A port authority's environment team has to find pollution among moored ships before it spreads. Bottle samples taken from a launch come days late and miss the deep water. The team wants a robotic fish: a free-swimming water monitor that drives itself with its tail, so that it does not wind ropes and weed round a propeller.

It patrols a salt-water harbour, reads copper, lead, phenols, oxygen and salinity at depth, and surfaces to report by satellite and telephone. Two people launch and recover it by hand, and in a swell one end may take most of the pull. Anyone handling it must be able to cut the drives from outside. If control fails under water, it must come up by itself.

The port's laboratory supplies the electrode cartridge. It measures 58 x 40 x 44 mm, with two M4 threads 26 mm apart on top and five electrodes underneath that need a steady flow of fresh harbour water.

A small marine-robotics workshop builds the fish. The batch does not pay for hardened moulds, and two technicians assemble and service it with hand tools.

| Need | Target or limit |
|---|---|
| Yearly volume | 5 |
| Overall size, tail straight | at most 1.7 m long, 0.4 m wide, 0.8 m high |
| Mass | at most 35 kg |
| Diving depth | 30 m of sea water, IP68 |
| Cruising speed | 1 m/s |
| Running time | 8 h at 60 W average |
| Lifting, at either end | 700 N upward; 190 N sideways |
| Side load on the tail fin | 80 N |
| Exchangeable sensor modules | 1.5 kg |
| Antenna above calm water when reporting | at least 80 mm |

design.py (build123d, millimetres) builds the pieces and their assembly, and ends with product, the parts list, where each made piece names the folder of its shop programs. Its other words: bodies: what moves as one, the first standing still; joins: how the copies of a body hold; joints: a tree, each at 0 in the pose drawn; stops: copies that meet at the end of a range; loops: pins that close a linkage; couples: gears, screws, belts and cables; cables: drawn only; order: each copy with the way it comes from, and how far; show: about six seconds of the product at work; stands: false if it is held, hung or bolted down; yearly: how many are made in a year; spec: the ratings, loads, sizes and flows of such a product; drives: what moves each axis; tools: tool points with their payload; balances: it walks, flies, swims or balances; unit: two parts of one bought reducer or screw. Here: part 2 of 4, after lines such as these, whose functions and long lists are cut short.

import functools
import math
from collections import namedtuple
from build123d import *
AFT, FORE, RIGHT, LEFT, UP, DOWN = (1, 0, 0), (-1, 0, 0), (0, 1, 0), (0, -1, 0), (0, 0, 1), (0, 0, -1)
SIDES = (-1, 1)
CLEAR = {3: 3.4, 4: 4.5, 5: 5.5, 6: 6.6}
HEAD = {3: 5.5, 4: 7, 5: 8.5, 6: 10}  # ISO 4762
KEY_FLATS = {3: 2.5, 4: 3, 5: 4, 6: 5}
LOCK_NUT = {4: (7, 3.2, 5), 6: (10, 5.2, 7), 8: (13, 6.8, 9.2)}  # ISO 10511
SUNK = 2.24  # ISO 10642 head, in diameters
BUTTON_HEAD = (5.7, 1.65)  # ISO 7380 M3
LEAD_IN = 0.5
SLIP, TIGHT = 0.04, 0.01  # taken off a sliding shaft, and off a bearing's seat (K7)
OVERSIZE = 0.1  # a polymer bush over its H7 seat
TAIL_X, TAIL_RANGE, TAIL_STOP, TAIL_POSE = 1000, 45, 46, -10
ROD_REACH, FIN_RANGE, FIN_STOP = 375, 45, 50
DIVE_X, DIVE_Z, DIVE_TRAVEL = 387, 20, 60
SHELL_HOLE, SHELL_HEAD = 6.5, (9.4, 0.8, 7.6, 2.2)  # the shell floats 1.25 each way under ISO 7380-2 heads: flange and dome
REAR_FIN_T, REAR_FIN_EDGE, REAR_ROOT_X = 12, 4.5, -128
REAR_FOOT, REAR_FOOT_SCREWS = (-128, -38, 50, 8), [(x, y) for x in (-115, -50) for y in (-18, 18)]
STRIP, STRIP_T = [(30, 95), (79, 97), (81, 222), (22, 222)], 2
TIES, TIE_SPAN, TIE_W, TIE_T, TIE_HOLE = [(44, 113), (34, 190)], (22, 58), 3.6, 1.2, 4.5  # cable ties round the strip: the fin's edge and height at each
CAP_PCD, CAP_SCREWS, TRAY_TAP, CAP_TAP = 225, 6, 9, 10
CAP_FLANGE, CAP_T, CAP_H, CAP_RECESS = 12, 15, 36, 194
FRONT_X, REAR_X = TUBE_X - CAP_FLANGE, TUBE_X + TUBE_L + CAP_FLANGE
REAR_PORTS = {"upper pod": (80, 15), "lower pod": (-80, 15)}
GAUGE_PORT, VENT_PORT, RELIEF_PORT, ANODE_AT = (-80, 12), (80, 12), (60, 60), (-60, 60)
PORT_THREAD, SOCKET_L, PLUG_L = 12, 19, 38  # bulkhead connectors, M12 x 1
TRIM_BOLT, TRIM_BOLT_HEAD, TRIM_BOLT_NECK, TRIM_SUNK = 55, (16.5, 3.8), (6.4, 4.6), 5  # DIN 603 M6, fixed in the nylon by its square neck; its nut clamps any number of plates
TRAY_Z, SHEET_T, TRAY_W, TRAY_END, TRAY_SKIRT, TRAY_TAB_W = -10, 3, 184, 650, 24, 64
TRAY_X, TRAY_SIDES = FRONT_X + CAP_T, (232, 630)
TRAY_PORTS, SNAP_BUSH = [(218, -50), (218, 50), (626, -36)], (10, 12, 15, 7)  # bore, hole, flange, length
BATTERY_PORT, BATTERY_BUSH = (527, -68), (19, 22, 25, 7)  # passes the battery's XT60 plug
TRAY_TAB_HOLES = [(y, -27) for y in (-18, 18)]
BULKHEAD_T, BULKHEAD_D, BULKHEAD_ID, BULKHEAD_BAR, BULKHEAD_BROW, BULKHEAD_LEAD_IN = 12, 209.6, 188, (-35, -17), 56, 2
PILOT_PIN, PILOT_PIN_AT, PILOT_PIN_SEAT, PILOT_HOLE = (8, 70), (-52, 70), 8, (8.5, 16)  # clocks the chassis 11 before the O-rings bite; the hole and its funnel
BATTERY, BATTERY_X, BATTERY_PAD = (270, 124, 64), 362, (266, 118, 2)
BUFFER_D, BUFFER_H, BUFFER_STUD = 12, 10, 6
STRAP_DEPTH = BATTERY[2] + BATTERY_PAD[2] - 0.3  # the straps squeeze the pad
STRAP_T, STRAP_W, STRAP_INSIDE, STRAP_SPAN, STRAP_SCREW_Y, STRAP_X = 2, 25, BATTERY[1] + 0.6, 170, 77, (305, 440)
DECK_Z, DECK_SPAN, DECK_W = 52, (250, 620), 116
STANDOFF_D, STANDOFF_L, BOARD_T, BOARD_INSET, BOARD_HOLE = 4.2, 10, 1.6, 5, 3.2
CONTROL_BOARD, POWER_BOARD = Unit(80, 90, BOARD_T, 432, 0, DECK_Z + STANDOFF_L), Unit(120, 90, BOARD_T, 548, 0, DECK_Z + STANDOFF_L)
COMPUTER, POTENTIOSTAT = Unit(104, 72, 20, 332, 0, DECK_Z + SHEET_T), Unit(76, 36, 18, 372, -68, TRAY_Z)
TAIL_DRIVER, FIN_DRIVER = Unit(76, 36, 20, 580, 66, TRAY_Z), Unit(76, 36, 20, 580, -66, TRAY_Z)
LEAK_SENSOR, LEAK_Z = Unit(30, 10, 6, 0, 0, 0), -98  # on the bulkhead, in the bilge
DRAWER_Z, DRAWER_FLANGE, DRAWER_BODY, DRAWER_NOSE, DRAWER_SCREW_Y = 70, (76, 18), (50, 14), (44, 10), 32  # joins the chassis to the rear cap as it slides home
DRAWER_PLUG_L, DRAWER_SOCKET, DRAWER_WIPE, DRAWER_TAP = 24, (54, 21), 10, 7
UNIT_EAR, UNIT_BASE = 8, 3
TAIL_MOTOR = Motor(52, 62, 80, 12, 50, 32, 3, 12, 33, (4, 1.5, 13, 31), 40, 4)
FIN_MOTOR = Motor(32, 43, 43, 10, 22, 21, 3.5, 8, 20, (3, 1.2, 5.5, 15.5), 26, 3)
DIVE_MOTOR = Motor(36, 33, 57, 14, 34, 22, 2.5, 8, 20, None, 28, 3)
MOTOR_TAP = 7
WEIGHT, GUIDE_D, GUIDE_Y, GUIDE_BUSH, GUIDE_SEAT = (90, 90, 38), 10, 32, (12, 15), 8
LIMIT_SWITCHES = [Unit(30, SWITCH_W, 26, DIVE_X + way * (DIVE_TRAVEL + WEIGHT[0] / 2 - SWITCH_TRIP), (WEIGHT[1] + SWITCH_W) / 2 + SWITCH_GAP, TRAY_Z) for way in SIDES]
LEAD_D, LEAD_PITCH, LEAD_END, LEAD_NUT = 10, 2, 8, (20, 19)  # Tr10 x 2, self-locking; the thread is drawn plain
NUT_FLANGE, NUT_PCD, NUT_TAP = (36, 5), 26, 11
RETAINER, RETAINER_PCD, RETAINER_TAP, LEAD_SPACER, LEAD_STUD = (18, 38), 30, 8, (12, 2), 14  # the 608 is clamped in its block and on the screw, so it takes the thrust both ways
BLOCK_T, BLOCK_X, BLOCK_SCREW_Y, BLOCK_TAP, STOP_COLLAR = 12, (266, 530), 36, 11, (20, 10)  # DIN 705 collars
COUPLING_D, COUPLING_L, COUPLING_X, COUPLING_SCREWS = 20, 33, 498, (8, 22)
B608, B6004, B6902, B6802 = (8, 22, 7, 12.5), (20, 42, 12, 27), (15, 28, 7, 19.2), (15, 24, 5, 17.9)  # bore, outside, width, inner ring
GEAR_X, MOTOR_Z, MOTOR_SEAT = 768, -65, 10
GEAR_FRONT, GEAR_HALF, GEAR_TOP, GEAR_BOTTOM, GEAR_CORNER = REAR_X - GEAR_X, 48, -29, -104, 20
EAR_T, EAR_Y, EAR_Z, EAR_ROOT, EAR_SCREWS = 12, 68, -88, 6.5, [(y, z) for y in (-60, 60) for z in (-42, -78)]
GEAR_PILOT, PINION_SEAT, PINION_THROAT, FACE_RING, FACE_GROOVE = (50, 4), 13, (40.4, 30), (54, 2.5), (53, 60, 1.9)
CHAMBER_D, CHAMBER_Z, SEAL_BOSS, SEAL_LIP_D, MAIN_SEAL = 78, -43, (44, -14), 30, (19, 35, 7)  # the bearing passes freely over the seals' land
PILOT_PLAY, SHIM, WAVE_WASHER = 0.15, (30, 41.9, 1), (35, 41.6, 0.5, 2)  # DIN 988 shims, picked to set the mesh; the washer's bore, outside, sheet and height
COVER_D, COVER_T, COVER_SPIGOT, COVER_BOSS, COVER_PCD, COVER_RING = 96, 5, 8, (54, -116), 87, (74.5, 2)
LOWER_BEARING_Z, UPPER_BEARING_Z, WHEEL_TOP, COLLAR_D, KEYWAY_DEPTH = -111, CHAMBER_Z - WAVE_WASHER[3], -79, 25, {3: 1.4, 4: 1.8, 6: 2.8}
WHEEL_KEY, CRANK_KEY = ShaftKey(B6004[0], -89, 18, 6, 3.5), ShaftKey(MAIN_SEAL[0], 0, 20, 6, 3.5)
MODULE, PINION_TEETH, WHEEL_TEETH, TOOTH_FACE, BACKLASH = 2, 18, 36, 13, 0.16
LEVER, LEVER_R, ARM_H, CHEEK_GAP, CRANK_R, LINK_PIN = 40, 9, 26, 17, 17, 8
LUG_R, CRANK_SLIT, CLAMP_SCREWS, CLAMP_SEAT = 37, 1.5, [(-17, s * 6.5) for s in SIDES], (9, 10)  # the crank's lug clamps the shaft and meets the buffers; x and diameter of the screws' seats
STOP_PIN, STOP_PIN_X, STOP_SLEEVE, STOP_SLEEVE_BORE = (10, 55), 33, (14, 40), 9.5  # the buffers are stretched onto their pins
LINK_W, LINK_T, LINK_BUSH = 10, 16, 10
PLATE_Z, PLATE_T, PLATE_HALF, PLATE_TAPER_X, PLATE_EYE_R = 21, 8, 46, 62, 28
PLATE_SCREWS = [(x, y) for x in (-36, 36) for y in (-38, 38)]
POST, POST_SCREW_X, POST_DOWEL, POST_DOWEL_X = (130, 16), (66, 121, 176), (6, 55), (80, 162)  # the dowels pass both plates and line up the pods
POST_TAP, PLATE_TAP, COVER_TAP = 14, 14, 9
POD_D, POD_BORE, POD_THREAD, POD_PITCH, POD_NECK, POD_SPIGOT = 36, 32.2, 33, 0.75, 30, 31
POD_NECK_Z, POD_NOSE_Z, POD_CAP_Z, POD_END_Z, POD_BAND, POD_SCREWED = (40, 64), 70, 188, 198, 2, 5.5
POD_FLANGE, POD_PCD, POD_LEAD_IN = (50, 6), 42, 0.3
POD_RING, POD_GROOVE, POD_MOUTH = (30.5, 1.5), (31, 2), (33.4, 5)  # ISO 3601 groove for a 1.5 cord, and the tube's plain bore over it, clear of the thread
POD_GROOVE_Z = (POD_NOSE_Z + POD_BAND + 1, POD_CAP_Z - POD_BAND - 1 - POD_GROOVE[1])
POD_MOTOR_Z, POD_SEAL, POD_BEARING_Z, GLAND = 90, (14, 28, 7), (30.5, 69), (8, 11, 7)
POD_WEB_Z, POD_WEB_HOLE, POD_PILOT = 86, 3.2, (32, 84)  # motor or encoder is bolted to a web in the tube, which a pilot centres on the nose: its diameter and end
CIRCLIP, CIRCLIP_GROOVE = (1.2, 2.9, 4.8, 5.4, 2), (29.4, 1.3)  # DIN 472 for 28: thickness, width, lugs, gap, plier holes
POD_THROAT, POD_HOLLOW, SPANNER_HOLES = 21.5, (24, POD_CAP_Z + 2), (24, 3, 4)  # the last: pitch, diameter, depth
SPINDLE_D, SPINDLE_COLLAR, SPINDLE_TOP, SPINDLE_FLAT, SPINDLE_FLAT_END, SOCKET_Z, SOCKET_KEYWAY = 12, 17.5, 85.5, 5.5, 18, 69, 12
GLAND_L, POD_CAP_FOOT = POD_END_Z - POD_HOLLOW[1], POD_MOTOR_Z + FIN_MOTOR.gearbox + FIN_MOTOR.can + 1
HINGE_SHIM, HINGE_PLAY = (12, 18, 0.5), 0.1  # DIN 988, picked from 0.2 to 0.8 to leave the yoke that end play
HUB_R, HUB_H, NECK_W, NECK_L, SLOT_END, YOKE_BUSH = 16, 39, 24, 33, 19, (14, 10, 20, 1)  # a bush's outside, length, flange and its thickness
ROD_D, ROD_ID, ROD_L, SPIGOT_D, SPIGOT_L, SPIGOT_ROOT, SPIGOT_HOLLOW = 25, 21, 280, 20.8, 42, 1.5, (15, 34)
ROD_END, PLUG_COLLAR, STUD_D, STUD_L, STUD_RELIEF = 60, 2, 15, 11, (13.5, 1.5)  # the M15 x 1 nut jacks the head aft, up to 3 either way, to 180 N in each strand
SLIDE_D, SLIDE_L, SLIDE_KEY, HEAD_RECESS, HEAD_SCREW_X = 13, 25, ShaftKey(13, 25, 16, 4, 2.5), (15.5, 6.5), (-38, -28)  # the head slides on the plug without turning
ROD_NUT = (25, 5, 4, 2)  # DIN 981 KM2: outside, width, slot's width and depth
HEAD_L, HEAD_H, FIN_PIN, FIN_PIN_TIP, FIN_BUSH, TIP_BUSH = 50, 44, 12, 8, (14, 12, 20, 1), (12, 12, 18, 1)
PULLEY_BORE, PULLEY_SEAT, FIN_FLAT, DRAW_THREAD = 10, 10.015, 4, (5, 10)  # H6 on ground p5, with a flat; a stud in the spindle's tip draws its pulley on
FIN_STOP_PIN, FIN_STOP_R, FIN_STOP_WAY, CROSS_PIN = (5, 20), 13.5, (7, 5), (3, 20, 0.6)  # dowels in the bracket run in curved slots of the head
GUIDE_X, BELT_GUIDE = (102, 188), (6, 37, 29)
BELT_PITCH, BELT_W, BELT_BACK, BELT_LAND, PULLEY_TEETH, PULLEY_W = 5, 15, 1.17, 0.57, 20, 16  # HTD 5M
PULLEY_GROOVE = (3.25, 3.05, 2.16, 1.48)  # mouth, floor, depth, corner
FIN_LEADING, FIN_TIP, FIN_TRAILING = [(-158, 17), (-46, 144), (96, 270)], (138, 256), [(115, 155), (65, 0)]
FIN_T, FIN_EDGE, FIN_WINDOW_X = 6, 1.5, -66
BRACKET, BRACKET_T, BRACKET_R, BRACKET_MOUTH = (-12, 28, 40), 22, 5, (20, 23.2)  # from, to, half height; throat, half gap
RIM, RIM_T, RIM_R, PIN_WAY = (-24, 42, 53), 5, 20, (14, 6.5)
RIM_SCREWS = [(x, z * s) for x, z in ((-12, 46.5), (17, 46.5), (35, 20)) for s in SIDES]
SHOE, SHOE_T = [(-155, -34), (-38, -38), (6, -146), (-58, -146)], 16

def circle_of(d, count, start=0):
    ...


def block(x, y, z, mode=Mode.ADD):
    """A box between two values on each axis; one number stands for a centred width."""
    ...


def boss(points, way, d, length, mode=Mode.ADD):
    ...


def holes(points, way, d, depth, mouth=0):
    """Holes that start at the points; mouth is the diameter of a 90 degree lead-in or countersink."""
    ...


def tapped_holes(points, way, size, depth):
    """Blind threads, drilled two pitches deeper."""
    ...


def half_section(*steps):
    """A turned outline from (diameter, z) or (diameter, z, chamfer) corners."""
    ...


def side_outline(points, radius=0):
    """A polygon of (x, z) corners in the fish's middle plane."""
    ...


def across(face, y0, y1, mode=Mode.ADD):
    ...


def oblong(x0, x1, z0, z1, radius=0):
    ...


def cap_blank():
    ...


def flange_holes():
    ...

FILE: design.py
def make_rear_cap():
    with BuildPart() as cap:
        add(cap_blank())
        flange_holes()
        holes([(-y, z, 0) for y, z in (*REAR_PORTS.values(), RELIEF_PORT)], UP, PORT_THREAD, CAP_T)
        holes([(-PILOT_PIN_AT[0], PILOT_PIN_AT[1], CAP_T)], DOWN, PILOT_PIN[0], PILOT_PIN_SEAT + 1)
        tapped_holes([(-y, z, 0) for y, z in (*EAR_SCREWS, ANODE_AT)], UP, 6, CAP_TAP)
        tapped_holes([(y, z, CAP_T) for y, z in DRAWER_HOLES], DOWN, 3, DRAWER_TAP)
        holes([(0, MOTOR_Z, 0)], UP, *GEAR_PILOT, mouth=GEAR_PILOT[0] + 1)
        holes([(0, MOTOR_Z, 0)], UP, TAIL_MOTOR.boss, CAP_T)
        holes([(0, MOTOR_Z, MOTOR_SEAT)], UP, TAIL_MOTOR.d + 1, CAP_T - MOTOR_SEAT)
        holes([(x, MOTOR_Z + y, GEAR_PILOT[1]) for x, y in circle_of(TAIL_MOTOR.pcd, 4, 45)], UP, CLEAR[4], CAP_T, mouth=4 * SUNK)
    return cap.part


def unit_holes(unit):
    return [(unit.x + s * (unit.length - UNIT_EAR) / 2, unit.y) for s in SIDES]


def board_holes(board):
    return [(board.x + sx * (board.length / 2 - BOARD_INSET), sy * (board.width / 2 - BOARD_INSET)) for sx in SIDES for sy in SIDES]


TRAY_UNITS = [POTENTIOSTAT, TAIL_DRIVER, FIN_DRIVER, *LIMIT_SWITCHES]
DRAWER_HOLES, LEAK_HOLES = [(s * DRAWER_SCREW_Y, DRAWER_Z) for s in SIDES], [(y, LEAK_Z) for y, _ in unit_holes(LEAK_SENSOR)]
BLOCK_AT = [(x, s * BLOCK_SCREW_Y) for x in BLOCK_X for s in SIDES]
STRAP_AT = [(x, s * STRAP_SCREW_Y) for x in STRAP_X for s in SIDES]
BUFFER_AT = [(BATTERY_X + s * (BATTERY[0] + BUFFER_D) / 2, 0) for s in SIDES]


def tray_plan(tab, skirt):
    """The tray from above, with its tabs and skirts reaching that far past the bends' start."""
    bend, (front, rear) = 2 * SHEET_T, TRAY_SIDES
    x0, x1, half = TRAY_X + bend, TRAY_END - bend, TRAY_W / 2 - bend
    side = [(x0 - tab, TRAY_TAB_W / 2), (x0 + 2, TRAY_TAB_W / 2), (x0 + 2, half - 12), (front - 8, half - 2), (front, half - 2), (front, half + skirt),
            (rear, half + skirt), (rear, half - 2), (x1 - 2, half - 2), (x1 - 2, TRAY_TAB_W / 2), (x1 + tab, TRAY_TAB_W / 2)]
    with BuildSketch() as plan:
        Polygon(*[(px, -py) for px, py in side], *side[::-1], align=None)
        with Locations(*TRAY_PORTS):
            Circle(SNAP_BUSH[1] / 2, mode=Mode.SUBTRACT)
        with Locations(BATTERY_PORT):
            Circle(BATTERY_BUSH[1] / 2, mode=Mode.SUBTRACT)
    return plan.sketch


def turned_down(place, width):
    """A flange bent down from the tray: place stands on the top face at the start of the bend, x outward."""
    with BuildSketch(Plane(place * Location((0, 0, 0), (90, 0, 0)))) as section:
        with Locations((0, -2 * SHEET_T)):
            Circle(2 * SHEET_T)
            Circle(SHEET_T, mode=Mode.SUBTRACT)
            Rectangle(2 * SHEET_T, 2 * SHEET_T, align=Align.MIN, mode=Mode.INTERSECT)
        with Locations((SHEET_T, -TRAY_SKIRT)):
            Rectangle(SHEET_T, TRAY_SKIRT - 2 * SHEET_T, align=Align.MIN)
    extrude(section.sketch, width / 2, both=True)


def make_tray():
    bend, middle = 2 * SHEET_T, sum(TRAY_SIDES) / 2
    with BuildPart() as tray:
        extrude(tray_plan(0, 0), SHEET_T, dir=DOWN)
        turned_down(Location((TRAY_X + bend, 0, 0), (0, 0, 180)), TRAY_TAB_W)
        turned_down(Location((TRAY_END - bend, 0, 0)), TRAY_TAB_W)
        for s in SIDES:
            turned_down(Location((middle, s * (TRAY_W / 2 - bend), 0), (0, 0, s * 90)), TRAY_SIDES[1] - TRAY_SIDES[0])
        holes([(x, y, z - TRAY_Z) for x in (TRAY_X, TRAY_END - SHEET_T) for y, z in TRAY_TAB_HOLES], AFT, CLEAR[5], SHEET_T)
        holes([(x, y, -SHEET_T) for x, y in BLOCK_AT], UP, CLEAR[4], SHEET_T, mouth=4 * SUNK)
        holes([(x, y, 0) for x, y in STRAP_AT], DOWN, CLEAR[4], SHEET_T)
        holes([(x, y, 0) for x, y in BUFFER_AT], DOWN, 4, SHEET_T)
        holes([(x, y, 0) for unit in TRAY_UNITS for x, y in unit_holes(unit)], DOWN, 3, SHEET_T)
    return tray.part


def make_bulkhead():
    with BuildPart() as ring:
        with BuildSketch(mode=Mode.PRIVATE) as windows:
            Circle(BULKHEAD_ID / 2)
            with Locations((0, sum(BULKHEAD_BAR) / 2)):
                Rectangle(BULKHEAD_D, BULKHEAD_BAR[1] - BULKHEAD_BAR[0], mode=Mode.SUBTRACT)
            with Locations((0, BULKHEAD_BROW)):
                Rectangle(BULKHEAD_D, BULKHEAD_D, align=(Align.CENTER, Align.MIN), mode=Mode.SUBTRACT)
            fillet(windows.vertices().filter_by(lambda v: abs(v.Y) > 1), 8)
            with Locations((0, DRAWER_Z)):
                RectangleRounded(*DRAWER_BODY, 4.5)
        revolve(half_section((0, 0), (BULKHEAD_D, 0), (BULKHEAD_D, BULKHEAD_T, BULKHEAD_LEAD_IN), (0, BULKHEAD_T)), Axis.Z)
        holes([(*PILOT_PIN_AT, BULKHEAD_T)], DOWN, PILOT_HOLE[0], BULKHEAD_T, mouth=PILOT_HOLE[1])
        extrude(windows.sketch, BULKHEAD_T, dir=UP, mode=Mode.SUBTRACT)
        holes([(y, z, 0) for y, z in TRAY_TAB_HOLES], UP, 5, BULKHEAD_T)
        holes([(y, z, 0) for y, z in DRAWER_HOLES + LEAK_HOLES], UP, 3, BULKHEAD_T)
    return ring.part


def make_battery_pad():
    length, width, thick = BATTERY_PAD
    with BuildPart() as pad:
        with BuildSketch():
            RectangleRounded(length, width, 6)
        extrude(amount=thick)
    return pad.part


def make_battery_strap():
    half, depth = (STRAP_INSIDE + STRAP_T) / 2, STRAP_DEPTH + STRAP_T / 2
    with BuildPart() as strap:
        with BuildSketch(Plane.YZ):
            with BuildLine():
                FilletPolyline((-STRAP_SPAN / 2, -STRAP_T / 2), (-half, -STRAP_T / 2), (-half, -depth), (half, -depth), (half, -STRAP_T / 2), (STRAP_SPAN / 2, -STRAP_T / 2), radius=1.5 * STRAP_T)
            trace(line_width=STRAP_T)
        extrude(amount=STRAP_W / 2, both=True)
        holes([(0, s * STRAP_SCREW_Y, 0) for s in SIDES], DOWN, CLEAR[4], STRAP_T)
    return strap.part


def make_board_deck():
    with BuildPart() as deck:
        with BuildSketch():
            with Locations((sum(DECK_SPAN) / 2, 0)):
                RectangleRounded(DECK_SPAN[1] - DECK_SPAN[0], DECK_W, 8)
            with Locations(*[(board.x, 0) for board in (CONTROL_BOARD, POWER_BOARD)]):
                RectangleRounded(44, 44, 8, mode=Mode.SUBTRACT)
        extrude(amount=SHEET_T)
        holes([(x, y, 0) for x, y in BLOCK_AT], UP, CLEAR[4], SHEET_T)
        holes([(x, y, 0) for x, y in unit_holes(COMPUTER)], UP, 3, SHEET_T)
        holes([(x, y, 0) for board in (CONTROL_BOARD, POWER_BOARD) for x, y in board_holes(board)], UP, STANDOFF_D, SHEET_T)
    return deck.part


def make_board(board):
    with BuildPart() as plate:
        block(board.length, board.width, (0, BOARD_T))
        holes([(x - board.x, y, 0) for x, y in board_holes(board)], UP, BOARD_HOLE, BOARD_T)
    return plate.part


def make_control_board():
    return make_board(CONTROL_BOARD)


def make_power_board():
    return make_board(POWER_BOARD)


# ---- Dive slide; its pieces are drawn with z along the fish and y up
NUT_SCREWS, RETAINER_SCREWS = circle_of(NUT_PCD, 4, 45), circle_of(RETAINER_PCD, 4, 45)


def make_dive_weight():
    length, width, height = WEIGHT
    with BuildPart() as weight:
        block(width, height, length)
        holes([(x, 0, -length / 2) for x in (-GUIDE_Y, 0, GUIDE_Y)], UP, GUIDE_D + 1, length)
        holes([(0, 0, -length / 2)], UP, LEAD_NUT[0], LEAD_NUT[1] + 1)
        tapped_holes([(x, y, -length / 2) for x, y in NUT_SCREWS], UP, 4, NUT_TAP)
        for s in SIDES:
            holes([(x, 0, s * length / 2) for x in (-GUIDE_Y, GUIDE_Y)], (0, 0, -s), *GUIDE_BUSH, mouth=GUIDE_BUSH[0] + 1)
    return weight.part


def end_block():
    """What the two end blocks share; the face toward the weight is up."""
    block(WEIGHT[1], (TRAY_Z - DIVE_Z, DECK_Z - DIVE_Z), BLOCK_T)
    holes([(s * GUIDE_Y, 0, BLOCK_T / 2) for s in SIDES], DOWN, GUIDE_D, GUIDE_SEAT, mouth=GUIDE_D + 1)
    for y, way in ((TRAY_Z, RIGHT), (DECK_Z, LEFT)):
        tapped_holes([(s * BLOCK_SCREW_Y, y - DIVE_Z, 0) for s in SIDES], way, 4, BLOCK_TAP)


def make_bearing_block():
    with BuildPart() as end:
        end_block()
        holes([(0, 0, -BLOCK_T / 2)], UP, B608[1] - TIGHT, B608[2], mouth=B608[1] + 1)
        holes([(0, 0, -BLOCK_T / 2)], UP, RETAINER[0], BLOCK_T)
        tapped_holes([(x, y, -BLOCK_T / 2) for x, y in RETAINER_SCREWS], UP, 3, RETAINER_TAP)
    return end.part


def make_bearing_retainer():
    with BuildPart() as plate:
        add(make_ring(*RETAINER, SHEET_T))
        holes([(x, y, 0) for x, y in RETAINER_SCREWS], UP, CLEAR[3], SHEET_T)
    return plate.part


def make_motor_block():
    with BuildPart() as end:
        end_block()
        holes([(0, 0, BLOCK_T / 2)], DOWN, DIVE_MOTOR.boss + 0.1, BLOCK_T)
        holes([(x, y, BLOCK_T / 2) for x, y in circle_of(DIVE_MOTOR.pcd, 4, 45)], DOWN, CLEAR[3], BLOCK_T)
    return end.part


def make_coupling():
    with BuildPart() as sleeve:
        revolve(half_section((LEAD_END, 0, LEAD_IN), (COUPLING_D, 0, LEAD_IN), (COUPLING_D, COUPLING_L, LEAD_IN), (LEAD_END, COUPLING_L, LEAD_IN)), Axis.Z)
        holes([(0, 0, z) for z in COUPLING_SCREWS], RIGHT, 4, COUPLING_D / 2)
    return sleeve.part


# ---- Tail gearbox
COVER_SCREWS, PILOT_L = circle_of(COVER_PCD, 6, 30), GEAR_PILOT[1] - PILOT_PLAY


def gear_outline(front, ears):
    """The gear housing from above, from the station front aft."""
    with BuildSketch() as plan:
        with Locations((front, 0)):
            Rectangle(GEAR_HALF - front, 2 * GEAR_HALF, align=(Align.MIN, Align.CENTER))
            if ears:
                Rectangle(GEAR_FRONT + EAR_T - front, 2 * EAR_Y, align=(Align.MIN, Align.CENTER))
        fillet(plan.vertices().group_by(Axis.X)[-1], GEAR_CORNER)
        if ears:
            fillet([v for v in plan.vertices() if abs(v.X - GEAR_FRONT - EAR_T) < 0.01 and abs(v.Y) < EAR_Y - 1], EAR_ROOT)
    return plan.sketch


def make_gear_housing():
    nose, (inner, outer, deep) = GEAR_FRONT - PILOT_L, FACE_GROOVE
    with BuildPart() as housing:
        extrude(gear_outline(GEAR_FRONT, False).moved(Location((0, 0, GEAR_TOP))), GEAR_TOP - GEAR_BOTTOM, dir=DOWN)
        extrude(gear_outline(GEAR_FRONT, True).moved(Location((0, 0, GEAR_TOP))), GEAR_TOP - EAR_Z, dir=DOWN)
        boss([(0, 0, GEAR_TOP)], UP, SEAL_BOSS[0] - SLIP, SEAL_BOSS[1] - GEAR_TOP)
        with BuildSketch(Plane.YZ.offset(GEAR_FRONT)):
            with Locations((0, MOTOR_Z)):
                Circle(outer / 2)
                Circle(inner / 2, mode=Mode.SUBTRACT)
        extrude(amount=deep, mode=Mode.SUBTRACT)
        boss([(GEAR_FRONT, 0, MOTOR_Z)], FORE, GEAR_PILOT[0] - PILOT_PLAY, PILOT_L)
        holes([(nose, 0, MOTOR_Z)], AFT, B6004[1], PINION_SEAT, mouth=B6004[1] + 1)
        holes([(nose, 0, MOTOR_Z)], AFT, *PINION_THROAT)
        holes([(GEAR_FRONT, y, z) for y, z in EAR_SCREWS], AFT, CLEAR[6], EAR_T)
        holes([(0, 0, GEAR_BOTTOM)], UP, CHAMBER_D, CHAMBER_Z - GEAR_BOTTOM, mouth=CHAMBER_D + 2)
        holes([(0, 0, CHAMBER_Z)], UP, B6004[1], B6004[2], mouth=B6004[1] + 1)  # this bearing slides under its wave washer
        holes([(0, 0, CHAMBER_Z)], UP, SEAL_LIP_D, -CHAMBER_Z)
        holes([(0, 0, SEAL_BOSS[1])], DOWN, MAIN_SEAL[1], 2 * MAIN_SEAL[2] + 1, mouth=MAIN_SEAL[1] + 1)
        tapped_holes([(x, y, GEAR_BOTTOM) for x, y in COVER_SCREWS], UP, 4, COVER_TAP)
        tapped_holes([(x, y, GEAR_TOP) for x, y in PLATE_SCREWS], DOWN, 6, PLATE_TAP)
    return housing.part


COVER_GROOVE = (GEAR_BOTTOM + 2.5, GEAR_BOTTOM + 5.3, CHAMBER_D - 3.2)  # from, to, root: for a 2 mm cord
COVER_FLOOR = LOWER_BEARING_Z - SHIM[2]


def make_gear_cover():
    spigot, top, under, (low, high, root) = CHAMBER_D - SLIP, GEAR_BOTTOM + COVER_SPIGOT, GEAR_BOTTOM - COVER_T, COVER_GROOVE
    with BuildPart() as cover:
        revolve(half_section((0, COVER_BOSS[1]), (COVER_BOSS[0], COVER_BOSS[1], 1), (COVER_BOSS[0], under), (COVER_D, under, LEAD_IN), (COVER_D, GEAR_BOTTOM), (spigot, GEAR_BOTTOM),
                             (spigot, low), (root, low), (root, high), (spigot, high), (spigot, top, LEAD_IN), (B6004[1], top, LEAD_IN), (B6004[1], COVER_FLOOR), (0, COVER_FLOOR)), Axis.Z)
        holes([(x, y, under) for x, y in COVER_SCREWS], UP, CLEAR[4], COVER_T)
    return cover.part

def key_outline(key):
    with BuildSketch(Plane.XZ.offset(key.sunk - key.shaft / 2)) as slot:
        with Locations((0, key.middle)):
            SlotOverall(key.length, key.width, rotation=90)
    return slot.sketch


def keyway_top(shaft, width):
    """How far a hub's keyway reaches from the axis."""
    return shaft / 2 + KEYWAY_DEPTH[width]


MAIN_LAND = (UPPER_BEARING_Z + B6004[2] + 1, SEAL_BOSS[1])  # ground and hard-chromed for the DIN 3760 seals


def make_output_shaft():
    d, land, top = B6004[0], MAIN_SEAL[0], ARM_H / 2
    with BuildPart() as shaft:
        revolve(half_section((0, LOWER_BEARING_Z), (d, LOWER_BEARING_Z, LEAD_IN), (d, WHEEL_TOP), (COLLAR_D, WHEEL_TOP), (COLLAR_D, UPPER_BEARING_Z), (d, UPPER_BEARING_Z),
                             (d, MAIN_LAND[0] - 1), (land, MAIN_LAND[0]), (land, MAIN_LAND[1]), (land - SLIP, -top), (land - SLIP, top - 3), (land - 2.3, top), (0, top)), Axis.Z)
        for key in (WHEEL_KEY, CRANK_KEY):
            extrude(key_outline(key), key.width, dir=RIGHT, mode=Mode.SUBTRACT)
    return shaft.part


def lever_outline(hub, neck=0, lever=True):
    """A hub with the lever to the right and a neck aft, from above."""
    with BuildSketch() as plan:
        Circle(hub)
        if lever:
            SlotCenterPoint((0, LEVER / 2), (0, LEVER), 2 * LEVER_R)
        if neck:
            Rectangle(abs(neck), NECK_W, align=(Align.MIN if neck > 0 else Align.MAX, Align.CENTER))
        if lever and neck:
            Polygon((0, 0), (hub + 4, NECK_W / 2), (LEVER_R, hub + 8), align=None)
        roots = [v for v in plan.vertices() if abs(math.hypot(v.X, v.Y) - hub) < 0.01 and abs(v.Y) > 1]
        fillet(roots + [v for v in plan.vertices() if lever and neck and (abs(v.X - hub - 4) < 0.01 or abs(v.Y - hub - 8) < 0.01)], 7)
    return plan.sketch


def crank_outline():
    """The lever, and opposite it a fan whose flanks meet the buffers."""
    flank, lever = math.radians(90 - TAIL_STOP) - math.asin(STOP_SLEEVE[0] / 2 / STOP_PIN_X), lever_outline(CRANK_R)
    with BuildSketch() as plan:
        Polygon((0, 0), *[(s * 2 * LUG_R * math.tan(flank), -2 * LUG_R) for s in SIDES], align=None)
        Circle(LUG_R, mode=Mode.INTERSECT)
        add(lever)
        for r, radius in ((CRANK_R, 5.5), (LUG_R, 3)):
            fillet([v for v in plan.vertices() if v.Y < -1 and abs(v.X) > 1 and abs(math.hypot(v.X, v.Y) - r) < 0.01], radius)
    return plan.sketch


def make_crank():
    (seat, seat_d), bore = CLAMP_SEAT, CRANK_KEY.shaft
    with BuildPart() as crank:
        extrude(crank_outline(), ARM_H / 2, both=True)
        block(3 * CRANK_R, (CRANK_R + 1, 2 * LEVER), CHEEK_GAP, Mode.SUBTRACT)
        holes([(0, 0, ARM_H / 2)], DOWN, bore, ARM_H, mouth=bore + 1)
        block(CRANK_KEY.width, (0, keyway_top(bore, CRANK_KEY.width)), ARM_H, Mode.SUBTRACT)
        holes([(0, LEVER, ARM_H / 2)], DOWN, LINK_PIN, ARM_H, mouth=LINK_PIN + 1)
        block(CRANK_SLIT, (-LUG_R - 1, 0), ARM_H, Mode.SUBTRACT)
        for x, way, d in ((seat, AFT, seat_d), (0, AFT, CLEAR[5]), (0, FORE, 5)):
            holes([(x, y, z) for y, z in CLAMP_SCREWS], way, d, CRANK_R)
    return crank.part


def make_link():
    length = TAIL_X - GEAR_X
    with BuildPart() as link:
        with BuildSketch() as plan:
            with Locations((0, 0), (length, 0)):
                Circle(LEVER_R)
            Rectangle(length, LINK_W, align=(Align.MIN, Align.CENTER))
            fillet([v for v in plan.vertices() if abs(v.Y) > 1], 12)
        extrude(amount=LINK_T / 2, both=True)
        holes([(x, 0, LINK_T / 2) for x in (0, length)], DOWN, LINK_BUSH, LINK_T, mouth=LINK_BUSH + 1)
    return link.part


PIN_GROOVE = (-ARM_H / 2 - 0.95, -ARM_H / 2 - 0.2, 6)  # for a DIN 6799 clip


def make_link_pin():
    d, top, (low, high, root) = LINK_PIN - SLIP, ARM_H / 2, PIN_GROOVE
    with BuildPart() as pin:
        revolve(half_section((0, low - 2), (d, low - 2, LEAD_IN), (d, low), (root, low), (root, high), (d, high), (d, top), (LINK_PIN + 4, top), (LINK_PIN + 4, top + 2), (0, top + 2)), Axis.Z)
    return pin.part


POD_SCREWS = circle_of(POD_PCD, 4, 45)


def make_tail_plate():
    eye = TAIL_X - GEAR_X
    with BuildPart() as plate:
        with BuildSketch() as plan:
            with BuildLine():
                Polyline((eye, PLATE_EYE_R), (eye - 22, PLATE_EYE_R), (eye - 62, 32), (PLATE_TAPER_X, PLATE_HALF), (-PLATE_HALF, PLATE_HALF), (-PLATE_HALF, 0))
                mirror(about=Plane.XZ)
                ThreePointArc((eye, PLATE_EYE_R), (eye + PLATE_EYE_R, 0), (eye, -PLATE_EYE_R))
            make_face()
            fillet([v for v in plan.vertices() if v.X < eye - 1 and abs(v.Y) > 1], 10)
        extrude(amount=PLATE_T)
        holes([(0, 0, PLATE_T)], DOWN, SEAL_BOSS[0], PLATE_T, mouth=SEAL_BOSS[0] + 1)
        holes([(eye, 0, PLATE_T)], DOWN, POD_SPIGOT, PLATE_T, mouth=POD_SPIGOT + 2 * POD_LEAD_IN)
        holes([(x, y, PLATE_T) for x, y in PLATE_SCREWS], DOWN, CLEAR[6], PLATE_T)
        holes([(x, 0, PLATE_T) for x in POST_SCREW_X], DOWN, CLEAR[6], PLATE_T, mouth=6 * SUNK)
        holes([(eye + x, y, PLATE_T) for x, y in REAR_FOOT_SCREWS], DOWN, 5, PLATE_T)
        holes([(eye + x, y, 0) for x, y in POD_SCREWS], UP, CLEAR[4], PLATE_T, mouth=4 * SUNK)
        holes([(x, 0, 0) for x in POST_DOWEL_X], UP, POST_DOWEL[0], PLATE_T)
        holes([(s * STOP_PIN_X, 0, 0) for s in SIDES], UP, STOP_PIN[0], PLATE_T)
    return plate.part


def make_tail_post():
    with BuildPart() as post:
        block(*POST, 2 * PLATE_Z)
        for s in SIDES:
            tapped_holes([(x - POST_SCREW_X[1], 0, s * PLATE_Z) for x in POST_SCREW_X], (0, 0, -s), 6, POST_TAP)
        holes([(x - POST_SCREW_X[1], 0, PLATE_Z) for x in POST_DOWEL_X], DOWN, POST_DOWEL[0], 2 * PLATE_Z, mouth=POST_DOWEL[0] + 1)
    return post.part


# ---- Pods; the upper one is drawn, the lower one is the same turned over
CIRCLIP_Z = POD_BEARING_Z[0] - CIRCLIP_GROOVE[1]
POD_NOSE_THREAD, POD_CAP_THREAD = POD_GROOVE_Z[0] + POD_GROOVE[1] + 1, POD_GROOVE_Z[1] - 1  # where the threads run out
POD_NOSE_CREST, POD_MOTOR_SCREWS = POD_NOSE_THREAD + POD_SCREWED, circle_of(FIN_MOTOR.pcd, 4, 45)


def pod_groove(z):
    """The corners of an O-ring's groove in the nose or the cap, from below."""
    root, width = POD_GROOVE
    return [(POD_THREAD, z), (root, z), (root, z + width), (POD_THREAD, z + width)]


def make_pod_nose():
    seat, (low, high), (flange, thick), (pilot, end) = PLATE_Z + PLATE_T, POD_NECK_Z, POD_FLANGE, POD_PILOT
    near, far, groove, step, top = B6902[1] - TIGHT, B6802[1], CIRCLIP_GROOVE[0], POD_BEARING_Z[0] + B6902[2] + 0.2, POD_BEARING_Z[1] + B6802[2]
    with BuildPart() as nose:
        revolve(half_section((near, PLATE_Z, LEAD_IN), (POD_SPIGOT - SLIP, PLATE_Z, POD_LEAD_IN), (POD_SPIGOT - SLIP, seat), (flange, seat), (flange, seat + thick, 1), (POD_D, seat + thick), (POD_D, low),
                             (POD_NECK, low), (POD_NECK, high), (POD_D, high, 1), (POD_D, POD_NOSE_Z), (POD_THREAD, POD_NOSE_Z), *pod_groove(POD_GROOVE_Z[0]), (POD_THREAD, POD_NOSE_CREST - LEAD_IN),
                             (pilot - SLIP, POD_NOSE_CREST), (pilot - SLIP, end, POD_LEAD_IN), (POD_THROAT, end), (POD_THROAT, top), (far, top), (far, step, POD_LEAD_IN), (near, step),
                             (near, POD_BEARING_Z[0]), (groove, POD_BEARING_Z[0]), (groove, CIRCLIP_Z), (near, CIRCLIP_Z)), Axis.Z)
        holes([(x, y, seat) for x, y in POD_SCREWS], UP, 4, thick)
    return nose.part


def make_pod_band():
    """The stop between the tube and its nose or cap."""
    return make_ring(POD_THREAD + 0.1, POD_D, POD_BAND)


def make_pod_tube():
    def end(z, way, bore, web):
        mouth, plain = POD_MOUTH
        deep = z + way * (plain + POD_SCREWED)
        return [(POD_D, z), (mouth, z, POD_LEAD_IN), (mouth, z + way * plain), (POD_THREAD, z + way * plain), (POD_THREAD, deep), (bore, deep), (bore, web), (FIN_MOTOR.boss, web)]
    with BuildPart() as tube:
        revolve(half_section(*end(POD_NOSE_Z + POD_BAND, 1, POD_PILOT[0], POD_WEB_Z), *end(POD_CAP_Z - POD_BAND, -1, POD_BORE, POD_MOTOR_Z)[::-1]), Axis.Z)
        holes([(x, y, POD_WEB_Z) for x, y in POD_MOTOR_SCREWS], UP, POD_WEB_HOLE, POD_MOTOR_Z - POD_WEB_Z)
    return tube.part


def make_pod_cap():
    with BuildPart() as cap:
        revolve(half_section((POD_HOLLOW[0], POD_CAP_FOOT), (POD_THREAD, POD_CAP_FOOT, 0.7), *pod_groove(POD_GROOVE_Z[1]), (POD_THREAD, POD_CAP_Z), (POD_D, POD_CAP_Z), (POD_D, POD_END_Z, 1.5),
                             (GLAND[0], POD_END_Z), (GLAND[0], POD_HOLLOW[1]), POD_HOLLOW), Axis.Z)
        holes([(s * SPANNER_HOLES[0] / 2, 0, POD_END_Z) for s in SIDES], DOWN, *SPANNER_HOLES[1:])
    return cap.part


HINGE_SHOULDER, DRIVE_SHOULDER = ((HUB_H + HINGE_PLAY) / 2 + between for between in (HINGE_SHIM[2], YOKE_BUSH[3]))
POD_LAND_END = POD_BEARING_Z[0] - 1.5  # the seal's land is ground and hard-chromed from the shoulder up


def spindle(shoulder, *tip):
    """What both spindles share: the shoulder for the yoke, seal land, bearing seats, collar and the keyed socket for the motor's or encoder's shaft."""
    low, high, land, seat, width = POD_BEARING_Z[0] + B6902[2], POD_BEARING_Z[1], POD_SEAL[0], B6902[0], FIN_MOTOR.key[0]
    revolve(half_section(*tip, (SPINDLE_D - SLIP, shoulder), (land, shoulder, POD_LEAD_IN), (land, POD_LAND_END), (seat, POD_LAND_END + 1), (seat, low), (SPINDLE_COLLAR, low), (SPINDLE_COLLAR, high),
                         (seat, high), (seat, SPINDLE_TOP, LEAD_IN), (FIN_MOTOR.shaft, SPINDLE_TOP, LEAD_IN), (FIN_MOTOR.shaft, SOCKET_Z), (0, SOCKET_Z)), Axis.Z)
    block(width, (-keyway_top(FIN_MOTOR.shaft, width), 0), (SPINDLE_TOP - SOCKET_KEYWAY, SPINDLE_TOP), Mode.SUBTRACT)


def make_hinge_spindle():
    tip = CHEEK_GAP / 2 + 0.5
    with BuildPart() as shaft:
        spindle(HINGE_SHOULDER, (0, tip), (SPINDLE_D - SLIP, tip, 1))
        block(SPINDLE_D, (-SPINDLE_D, -SPINDLE_FLAT), (tip, SPINDLE_FLAT_END), Mode.SUBTRACT)
    return shaft.part


def make_drive_spindle():
    tip = -PULLEY_W / 2
    with BuildPart() as shaft:
        spindle(DRIVE_SHOULDER, (0, tip), (PULLEY_SEAT, tip, 1), (PULLEY_SEAT, -tip), (SPINDLE_D - SLIP, -tip, POD_LEAD_IN))
        block(SPINDLE_D, (FIN_FLAT, SPINDLE_D), PULLEY_W, Mode.SUBTRACT)
        tapped_holes([(0, 0, tip)], UP, *DRAW_THREAD)
    return shaft.part


# ---- Tail
YOKE_SCREW_Z = (CHEEK_GAP + HUB_H) / 4


def make_tail_yoke():
    with BuildPart() as yoke:
        extrude(lever_outline(HUB_R, NECK_L), ARM_H / 2, both=True)
        boss([(0, 0, -HUB_H / 2)], UP, 2 * HUB_R, HUB_H)
        boss([(NECK_L, 0, 0)], AFT, SPIGOT_D, SPIGOT_L)
        fillet(yoke.edges().filter_by(GeomType.CIRCLE).filter_by(lambda edge: abs(edge.arc_center.X - NECK_L) < 0.01), SPIGOT_ROOT)
        chamfer(yoke.edges().group_by(Axis.X)[-1], 1)
        holes([(NECK_L + SPIGOT_L, 0, 0)], FORE, *SPIGOT_HOLLOW)
        block((-2 * HUB_R, SLOT_END), 4 * LEVER, CHEEK_GAP, Mode.SUBTRACT)
        holes([(0, 0, HUB_H / 2)], DOWN, SPINDLE_D, HUB_H, mouth=SPINDLE_D + 1)
        holes([(0, 0, -HUB_H / 2)], UP, YOKE_BUSH[0], HUB_H / 2, mouth=YOKE_BUSH[0] + 1)
        holes([(0, LEVER, ARM_H / 2)], DOWN, LINK_PIN, ARM_H, mouth=LINK_PIN + 1)
        holes([(0, 0, YOKE_SCREW_Z)], LEFT, 4, HUB_R)
    return yoke.part


def fin_stop_way():
    """The slot whose ends stop the fin, from above."""
    sweep_angle = FIN_STOP - math.degrees((FIN_STOP_WAY[0] - FIN_STOP_PIN[0]) / 2 / FIN_STOP_R)
    with BuildSketch() as slot:
        with BuildLine(mode=Mode.PRIVATE):
            middle = CenterArc((0, 0), FIN_STOP_R, -sweep_angle, 2 * sweep_angle)
        SlotArc(middle, FIN_STOP_WAY[0])
    return slot.sketch


def make_rod_head():
    with BuildPart() as head:
        extrude(lever_outline(HUB_R, -HEAD_L, lever=False), HEAD_H / 2, both=True)
        holes([(-HEAD_L, 0, 0)], AFT, *HEAD_RECESS)
        holes([(-HEAD_L, 0, 0)], AFT, SLIDE_D, HEAD_L - SLOT_END)
        block((-HEAD_L, -SLOT_END), SLIDE_KEY.width, (0, keyway_top(SLIDE_D, SLIDE_KEY.width)), Mode.SUBTRACT)
        holes([(x, 0, 0) for x in HEAD_SCREW_X], DOWN, 5, HEAD_H / 2)
        block((-SLOT_END, 2 * HUB_R), 4 * HUB_R, CHEEK_GAP, Mode.SUBTRACT)
        for s, (seat, *_) in zip(SIDES, (TIP_BUSH, FIN_BUSH)):
            holes([(0, 0, s * HEAD_H / 2)], (0, 0, -s), seat, HEAD_H / 2, mouth=seat + 1)
            extrude(fin_stop_way().moved(Location((0, 0, s * HEAD_H / 2))), FIN_STOP_WAY[1], dir=(0, 0, -s), mode=Mode.SUBTRACT)
    return head.part


def make_rod_plug():
    (relief, width), (hollow, depth), stud, slide = STUD_RELIEF, SPIGOT_HOLLOW, PLUG_COLLAR + STUD_L, SLIDE_D - SLIP
    with BuildPart() as plug:
        revolve(half_section((0, depth - SPIGOT_L), (hollow, depth - SPIGOT_L), (hollow, -SPIGOT_L), (SPIGOT_D, -SPIGOT_L, 1), (SPIGOT_D, 0), (ROD_D, 0), (ROD_D, PLUG_COLLAR), (relief, PLUG_COLLAR),
                             (relief, PLUG_COLLAR + width), (STUD_D, PLUG_COLLAR + width), (STUD_D, stud - 1), (slide, stud), (slide, stud + SLIDE_L, 0.8), (0, stud + SLIDE_L)), Axis.Z)
        extrude(key_outline(SLIDE_KEY), SLIDE_KEY.width, dir=RIGHT, mode=Mode.SUBTRACT)
    return plug.part


def make_belt_guide():
    """One of two saddles on the rod; between their ledges the belt lifts out sideways."""
    length, width, height = BELT_GUIDE
    with BuildPart() as guide:
        with BuildSketch():
            Circle(height / 2)
            RectangleRounded(width, BELT_W + 6, 2)
            Circle(ROD_D / 2 + 0.1, mode=Mode.SUBTRACT)
            Rectangle(width, BELT_W + 1.5, mode=Mode.SUBTRACT)
            Rectangle(width, height, align=(Align.CENTER, Align.MIN), mode=Mode.INTERSECT)
        extrude(amount=length / 2, both=True)
    return guide.part


CROSS_PIN_Z, FIN_FLAT_END = (BRACKET[2] + BRACKET_MOUTH[1]) / 2, PULLEY_W / 2 + 0.3


def make_fin_pin():
    """Round in both bushes; the pulley is pressed over a flat against its shoulder."""
    end, d, tip = BRACKET[2], FIN_PIN - SLIP, FIN_PIN_TIP - SLIP
    with BuildPart() as pin:
        revolve(half_section((0, -end), (tip, -end, LEAD_IN), (tip, -PULLEY_W / 2), (PULLEY_SEAT, -PULLEY_W / 2, LEAD_IN), (PULLEY_SEAT, PULLEY_W / 2),
                             (d, PULLEY_W / 2, POD_LEAD_IN), (d, end), (0, end)), Axis.Z)
        block(FIN_PIN, (-FIN_PIN, -FIN_FLAT), 2 * FIN_FLAT_END, Mode.SUBTRACT)
        holes([(0, FIN_PIN / 2, s * CROSS_PIN_Z) for s in SIDES], LEFT, CROSS_PIN[0], FIN_PIN)
    return pin.part


def pin_way(s):
    return oblong(-PIN_WAY[0] / 2, PIN_WAY[0] / 2, s * BRACKET[2], s * (RIM[2] + 8), 3.2)


def make_fin_bracket():
    (x0, x1, high), (throat, gap) = BRACKET, BRACKET_MOUTH
    with BuildPart() as bracket:
        across(oblong(x0, x1, -high, high, BRACKET_R), -BRACKET_T / 2, BRACKET_T / 2)
        across(oblong(RIM[0], RIM[1], -RIM[2], RIM[2], RIM_R), -FIN_T / 2 - RIM_T, -FIN_T / 2)
        across(oblong(2 * RIM[0], throat, -gap, gap, 4.5), -BRACKET_T, BRACKET_T, Mode.SUBTRACT)
        for s in SIDES:
            across(pin_way(s), -PIN_WAY[1], 0, Mode.SUBTRACT)
        holes([(0, 0, 0)], UP, FIN_PIN, RIM[2])
        holes([(0, 0, 0)], DOWN, FIN_PIN_TIP, RIM[2])
        holes([(FIN_STOP_R, 0, high)], DOWN, FIN_STOP_PIN[0], 2 * high)
        holes([(0, BRACKET_T / 2, s * CROSS_PIN_Z) for s in SIDES], LEFT, CROSS_PIN[0], BRACKET_T)
        holes([(x, 0, z) for x, z in RIM_SCREWS], LEFT, 4, BRACKET_T)
    return bracket.part


@functools.cache
def caudal_outline():
    """The whole caudal fin, with the rod's slot cut out."""
    (root_x, root_z), (x0, x1, high), slot, head = FIN_LEADING[0], BRACKET, ROD_D / 2 + 4.5, HEAD_H / 2 + 2
    with BuildSketch(Plane.XZ) as outline:
        with BuildLine():
            leading = ThreePointArc(*FIN_LEADING)
            tip = TangentArc(FIN_LEADING[-1], FIN_TIP, tangent=leading % 1)
            ThreePointArc(tip @ 1, *FIN_TRAILING)
            Polyline(FIN_TRAILING[-1], (x1 + 0.3, 0), (x1 + 0.3, high + 0.3), (x0 - 0.3, high + 0.3), (x0 - 0.3, head), (FIN_WINDOW_X, head), (FIN_WINDOW_X, slot), (root_x, root_z))
        make_face()
        mirror(about=Plane.XZ)
        fillet([v for v in outline.vertices() if abs(v.Y) > 1 and abs(v.Y) < high + 1 and v.X > root_x + 1], 3.2)
        fillet(outline.vertices().group_by(Axis.X)[0], 2.5)
        fillet([v for v in outline.vertices() if abs(v.Y) < 1 and v.X > x1 + 1], 20)
    return outline.sketch


def make_caudal_fin():
    with BuildPart() as fin:
        extrude(caudal_outline(), FIN_T / 2, both=True)
        fillet(fin.edges().filter_by(Plane.XZ), FIN_EDGE)
        holes([(x, FIN_T / 2, z) for x, z in RIM_SCREWS], LEFT, CLEAR[4], FIN_T, mouth=4 * SUNK)
    return fin.part


def make_fin_shoe():
    with BuildPart() as shoe:
        across(side_outline(SHOE, 6), -SHOE_T / 2, SHOE_T / 2)
        fillet(shoe.edges().filter_by(Plane.XZ), 4)
        extrude(caudal_outline().moved(Location((-0.2, 0, 0))), FIN_T / 2 + 0.1, both=True, mode=Mode.SUBTRACT)
    return shoe.part


# ---- Bought parts
@functools.cache
def make_socket_screw(d, length):
    with BuildPart() as screw:
        revolve(half_section((0, -length), (d, -length, d / 10), (d, 0), (HEAD[d], 0), (HEAD[d], d, d / 10), (0, d)), Axis.Z)
        hex_socket(d, KEY_FLATS[d], d * 0.55)
    return screw.part


def hex_socket(z, flats, depth):
    extrude(Face(Wire.make_polygon([(x, y, z) for x, y in circle_of(flats / math.cos(math.pi / 6), 6)])), depth, dir=DOWN, mode=Mode.SUBTRACT)


def hexagon(z, flats, height):
    extrude(Face(Wire.make_polygon([(x, y, z) for x, y in circle_of(flats / math.cos(math.pi / 6), 6)])), height, dir=UP)


@functools.cache
def make_sunk_screw(d, length):
    with BuildPart() as screw:
        revolve(half_section((0, -length), (d, -length, d / 10), (d, -(SUNK - 1) * d / 2), (SUNK * d, 0), (0, 0)), Axis.Z)
        hex_socket(0, KEY_FLATS[d] * 0.8, d * 0.44)
    return screw.part


@functools.cache
def make_set_screw(d, length):
    with BuildPart() as screw:
        revolve(half_section((0, -length), (d, -length, d * 0.12), (d, 0), (0, 0)), Axis.Z)
        hex_socket(0, d / 2, length * 0.4)
    return screw.part


def make_shell_screw(length):
    flange, thick, dome, height = SHELL_HEAD
    with BuildPart() as screw:
        revolve(half_section((0, -length), (4, -length, 0.4), (4, 0), (flange, 0), (flange, thick), (dome, thick), (dome - 1.6, height - 0.5), (3.4, height), (0, height)), Axis.Z)
        hex_socket(height, 2.5, 1.4)
    return screw.part


def make_button_screw(length):
    head, height = BUTTON_HEAD
    with BuildPart() as screw:
        revolve(half_section((0, -length), (3, -length, 0.36), (3, 0), (head, 0), (head, 0.25), (head - 0.5, 0.66), (2.6, height), (0, height)), Axis.Z)
        hex_socket(height, 2, 1)
    return screw.part


def make_trim_bolt():
    (head, height), (square, neck) = TRIM_BOLT_HEAD, TRIM_BOLT_NECK
    with BuildPart() as bolt:
        with BuildSketch(Plane.XZ):
            with BuildLine():
                Polyline((0, height), (0, -TRIM_BOLT), (2.4, -TRIM_BOLT), (3, 0.6 - TRIM_BOLT), (3, 0), (head / 2, 0), (head / 2, 0.5))
                TangentArc((0, height), (head / 2, 0.5), tangent=(1, 0))
            make_face()
        revolve()
        block(square, square, (-neck, 0))
    return bolt.part


@functools.cache
def make_dowel(d, length):
    with BuildPart() as pin:
        revolve(half_section((0, 0), (d, 0, d / 10), (d, length, d / 10), (0, length)), Axis.Z)
    return pin.part


def make_cross_pin():
    d, length, wall = CROSS_PIN
    with BuildPart() as pin:
        revolve(half_section((d - 2 * wall, -length / 2), (d, -length / 2, wall / 2), (d, length / 2, wall / 2), (d - 2 * wall, length / 2)), Axis.Z)
        block((0, d), 0.4, length, Mode.SUBTRACT)
    return pin.part


def make_circlip():
    (thick, width, lug, gap, hole), outside = CIRCLIP, CIRCLIP_GROOVE[0] / 2
    with BuildPart() as ring:
        with BuildSketch():
            Circle(outside + width)
            with Locations((0, -0.2 * width)):
                Circle(outside - 0.8 * width, mode=Mode.SUBTRACT)
            with Locations((0, -outside)):
                Rectangle(gap + 4 * hole, 2 * lug)
            Circle(outside, mode=Mode.INTERSECT)
            Rectangle(gap, 2 * outside, align=(Align.CENTER, Align.MAX), mode=Mode.SUBTRACT)
            with Locations(*[(s * (gap / 2 + hole), lug - hole + 0.5 - outside) for s in SIDES]):
                Circle(hole / 2, mode=Mode.SUBTRACT)
        extrude(amount=thick)
    return ring.part


def make_wave_washer():
    bore, outside, sheet, height = WAVE_WASHER
    wave = (height - sheet) / 2
    rims = [Edge.make_spline([(x, y, wave + wave * math.cos(3 * math.atan2(y, x))) for x, y in circle_of(d, 36)], periodic=True) for d in (bore, outside)]
    with BuildPart() as washer:
        extrude(Face.make_surface_from_curves(*rims), sheet, dir=UP)
    return washer.part


def make_strip_tie(edge):
    """A cable tie through the lower fin and the trim strip, round the fin's edge."""
    (front, rear), left, right = TIE_SPAN, -REAR_FIN_T / 2, REAR_FIN_T / 2 + STRIP_T
    with BuildPart() as tie:
        with BuildSketch():
            loop = Polygon((front, left), (edge - 2, left), (rear, right - STRIP_T - 1), (rear, right), (front, right), align=None)
            offset(amount=TIE_T)
            add(loop, mode=Mode.SUBTRACT)
        extrude(amount=TIE_W / 2, both=True)
        block((front + 6, front + 12), (right, right + 4.6), 6.2)
    return tie.part


def make_tapping_screw():
    with BuildPart() as screw:
        revolve(half_section((0, -13), (0.6, -13), (2.9, -10.7), (2.9, 0), (5.5, 0), (5.5, 2.4, 1), (0, 2.4)), Axis.Z)
    return screw.part


def make_lock_nut(d):
    flats, body, height = LOCK_NUT[d]
    with BuildPart() as nut:
        hexagon(0, flats, body)
        boss([(0, 0, 0)], UP, 0.9 * flats, height)
        holes([(0, 0, 0)], UP, d, height)
    return nut.part


@functools.cache
def make_ring(bore, outside, height):
    """A bush, washer, insert, standoff, gasket or tube; a negative height hangs down from z = 0."""
    with BuildPart() as ring:
        revolve(half_section((bore, 0), (outside, 0), (outside, height), (bore, height)), Axis.Z)
    return ring.part


def make_flanged_bush(bore, size):
    outside, length, flange, thick = size
    with BuildPart() as bush:
        revolve(half_section((bore + SLIP, -length), (outside + OVERSIZE, -length), (outside + OVERSIZE, 0), (flange, 0), (flange, thick), (bore + SLIP, thick)), Axis.Z)
    return bush.part


def make_snap_bush(size):
    bore, hole, flange, length = size
    with BuildPart() as bush:
        revolve(half_section((bore, 1.5, 0.5), (flange, 1.5, 0.5), (flange, 0), (hole - 0.1, 0), (hole - 0.1, -SHEET_T - 0.1), (hole + 0.7, -SHEET_T - 0.1), (hole - 0.6, -length), (bore, -length)), Axis.Z)
        block(1.5, flange, (-length, 0), Mode.SUBTRACT)
        block(flange, 1.5, (-length, 0), Mode.SUBTRACT)
    return bush.part


def make_buffer():
    with BuildPart() as buffer:
        revolve(half_section((0, -BUFFER_STUD), (4, -BUFFER_STUD, 0.4), (4, 0), (BUFFER_D, 0), (BUFFER_D, BUFFER_H, 2), (0, BUFFER_H)), Axis.Z)
    return buffer.part


def make_rod_nut():
    outside, width, slot, depth = ROD_NUT
    with BuildPart() as nut:
        with BuildSketch():
            Circle(outside / 2)
            Circle(STUD_D / 2, mode=Mode.SUBTRACT)
            with PolarLocations(outside / 2, 4):
                Rectangle(2 * depth, slot, mode=Mode.SUBTRACT)
        extrude(amount=width)
    return nut.part


def make_e_clip():
    with BuildPart() as clip:
        add(make_ring(PIN_GROOVE[2], 12, 0.7))
        block((0, 6), 5.3, (0, 0.7), Mode.SUBTRACT)
    return clip.part


def make_o_ring(bore, cord):
    with BuildPart() as ring:
        Torus((bore + cord) / 2, cord / 2)
    return ring.part


def raceway(bearing, gap):
    """Corners, from below, of the line between a bearing's rings; the row of balls is drawn as a rib of the outer ring."""
    *_, width, shoulder = bearing
    low, high = width / 3 + gap / 2, 2 * width / 3 - gap / 2
    return [(shoulder + 2 * gap - dip, z) for dip, z in ((0, 0), (0, low), (1.2, low), (1.2, high), (0, high), (0, width))]


def make_inner_ring(bearing):
    with BuildPart() as ring:
        revolve(half_section(*raceway(bearing, 0), (bearing[0], bearing[2]), (bearing[0], 0)), Axis.Z)
    return ring.part


def make_outer_ring(bearing):
    with BuildPart() as ring:
        revolve(half_section(*raceway(bearing, 0.1), (bearing[1], bearing[2]), (bearing[1], 0)), Axis.Z)
    return ring.part


def make_lip_seal(bore, outside, width):
    """DIN 3760 type A; the sprung lip faces +z."""
    with BuildPart() as seal:
        revolve(half_section((bore + 3, 0), (outside, 0, 0.5), (outside, width, 0.5), (outside - 3, width), (outside - 3.4, 2), (bore + 4, 2), (bore + 4.6, width - 0.4), (bore + 3, width - 0.4), (bore, width * 0.72), (bore + 2.8, 2)), Axis.Z)
    return seal.part


def motor_length(motor):
    return motor.gearbox + motor.can + motor.encoder


def make_motor_case(motor):
    gearbox, can, end = -motor.gearbox, -motor.gearbox - motor.can, -motor_length(motor)
    with BuildPart() as case:
        revolve(half_section((0, end), (motor.hood, end, 0.5), (motor.hood, can), (motor.d - 0.6, can), (motor.d - 0.6, gearbox), (motor.d, gearbox), (motor.d, 0, 0.3), (motor.boss - SLIP, 0),
                             (motor.boss - SLIP, motor.boss_h, 0.3), (motor.boss - 4, motor.boss_h), (motor.boss - 4, motor.boss_h - 1), (motor.shaft + 0.2, motor.boss_h - 1), (motor.shaft + 0.2, 2.05 - MOTOR_TAP),
                             (motor.shaft + 3.2, 2.05 - MOTOR_TAP), (motor.shaft + 3.2, -MOTOR_TAP), (0, -MOTOR_TAP)), Axis.Z)
        holes([(x, y, 0) for x, y in circle_of(motor.pcd, 4, 45)], DOWN, motor.thread, MOTOR_TAP)
    return case.part


def make_motor_shaft(motor):
    with BuildPart() as shaft:
        revolve(half_section((0, -MOTOR_TAP), (motor.shaft + 3, -MOTOR_TAP), (motor.shaft + 3, 2 - MOTOR_TAP), (motor.shaft, 2 - MOTOR_TAP), (motor.shaft, motor.shaft_l, 0.4), (0, motor.shaft_l)), Axis.Z)
        if motor.key:
            width, proud, *span = motor.key
            block(width, (0, -motor.shaft / 2 - proud), tuple(span))
        else:
            block(motor.shaft, (shaft_flat(motor), motor.shaft), (motor.shaft_l - 15, motor.shaft_l), Mode.SUBTRACT)
    return shaft.part


def shaft_flat(motor):
    return motor.shaft / 2 - 1


def bevel_blank_and_teeth(teeth, mate, hub, first):
    """A straight bevel gear with its apex at the origin, below it; hub: corners from the heel round to the axis."""
    cone, reach = math.atan2(teeth, mate), MODULE * math.hypot(teeth, mate) / 2
    pitch_r, toe = reach * math.tan(cone), 1 - TOOTH_FACE / reach
    base, along, out = pitch_r * math.cos(math.radians(20)), Vector(math.sin(cone), 0, -math.cos(cone)), Vector(math.cos(cone), 0, math.sin(cone))

    def involute(r):
        angle = math.acos(min(base / r, 1))
        return math.tan(angle) - angle

    flank = [(r, (math.pi * MODULE / 2 - BACKLASH / 2) / (2 * pitch_r) + involute(pitch_r) - involute(r)) for r in (pitch_r + MODULE * k for k in (-1.6, -1, -0.5, 0, 0.5, 1))]
    heel = [along * reach + out * (r * math.cos(a) - pitch_r) + Vector(0, s * r * math.sin(a), 0) for s in SIDES for r, a in flank[::-s]]
    root, back = along * reach - out * 1.25 * MODULE, along * reach - out * 2.5 * MODULE
    revolve(half_section((0, root.Z * toe - 1), (2 * root.X * toe - 2, root.Z * toe - 1), (2 * root.X * toe, root.Z * toe), (2 * root.X, root.Z), (2 * back.X, back.Z), (hub[0][0], back.Z), *hub), Axis.Z)
    tooth = Solid.make_loft([Wire.make_polygon(heel), Wire.make_polygon([p * toe for p in heel])], ruled=True)
    add([tooth.rotate(Axis.Z, first + 360 * k / teeth) for k in range(teeth)])


PINION_BACK = GEAR_X - REAR_X + GEAR_PILOT[1] - SHIM[2]  # its bearing stands on a shim on the rear cap, which takes the teeth's thrust
PINION_SHOULDER = PINION_BACK - B6004[2]


def make_bevel_pinion():
    """Keyed to the motor's shaft, DIN 6885; its hub is a k5 seat for the bearing."""
    hub = B6004[0] + 0.01
    with BuildPart() as pinion:
        bevel_blank_and_teeth(PINION_TEETH, WHEEL_TEETH, [(26, -PINION_SHOULDER), (hub, -PINION_SHOULDER), (hub, -PINION_BACK, LEAD_IN), (0, -PINION_BACK)], 90 + 180 / PINION_TEETH)
        holes([(0, 0, 0)], DOWN, TAIL_MOTOR.shaft, PINION_BACK)
        block(TAIL_MOTOR.key[0], (0, keyway_top(TAIL_MOTOR.shaft, TAIL_MOTOR.key[0])), (-PINION_BACK, 0), Mode.SUBTRACT)
    return pinion.part

def make_bevel_wheel():
    top, back = WHEEL_TOP - MOTOR_Z, LOWER_BEARING_Z + B6004[2] - MOTOR_Z
    with BuildPart() as wheel:
        bevel_blank_and_teeth(WHEEL_TEETH, PINION_TEETH, [(36, back + 2), (26, back + 2), (26, back), (0, back)], 0)
        holes([(0, 0, top)], UP, 2 * COLLAR_D - 8, -top)
        boss([(0, 0, back)], UP, 26, top - back)
        holes([(0, 0, 0)], DOWN, B6004[0], -back)
        block(WHEEL_KEY.width, (0, keyway_top(WHEEL_KEY.shaft, WHEEL_KEY.width)), (back, 0), Mode.SUBTRACT)
    return wheel.part


def make_key(key):
    with BuildPart() as bar:
        extrude(key_outline(key), key.width, dir=RIGHT)
    return bar.part


PULLEY_R = PULLEY_TEETH * BELT_PITCH / (2 * math.pi)


def make_pulley():
    mouth, floor, depth, corner = PULLEY_GROOVE
    with BuildSketch() as groove:
        Polygon((0.3, mouth / 2), (-depth, floor / 2), (-depth, -floor / 2), (0.3, -mouth / 2), align=None)
        fillet(groove.vertices().sort_by(Axis.X)[:2], corner)
    with BuildPart() as pulley:
        with BuildSketch():
            Circle(PULLEY_R - BELT_LAND)
            with PolarLocations(PULLEY_R - BELT_LAND, PULLEY_TEETH, 180 / PULLEY_TEETH):
                add(groove.sketch, mode=Mode.SUBTRACT)
            Circle(PULLEY_BORE / 2, mode=Mode.SUBTRACT)
            with Locations((0, -FIN_FLAT)):
                Rectangle(PULLEY_BORE, 2, align=(Align.CENTER, Align.MAX))
        extrude(amount=PULLEY_W / 2, both=True)
    return pulley.part
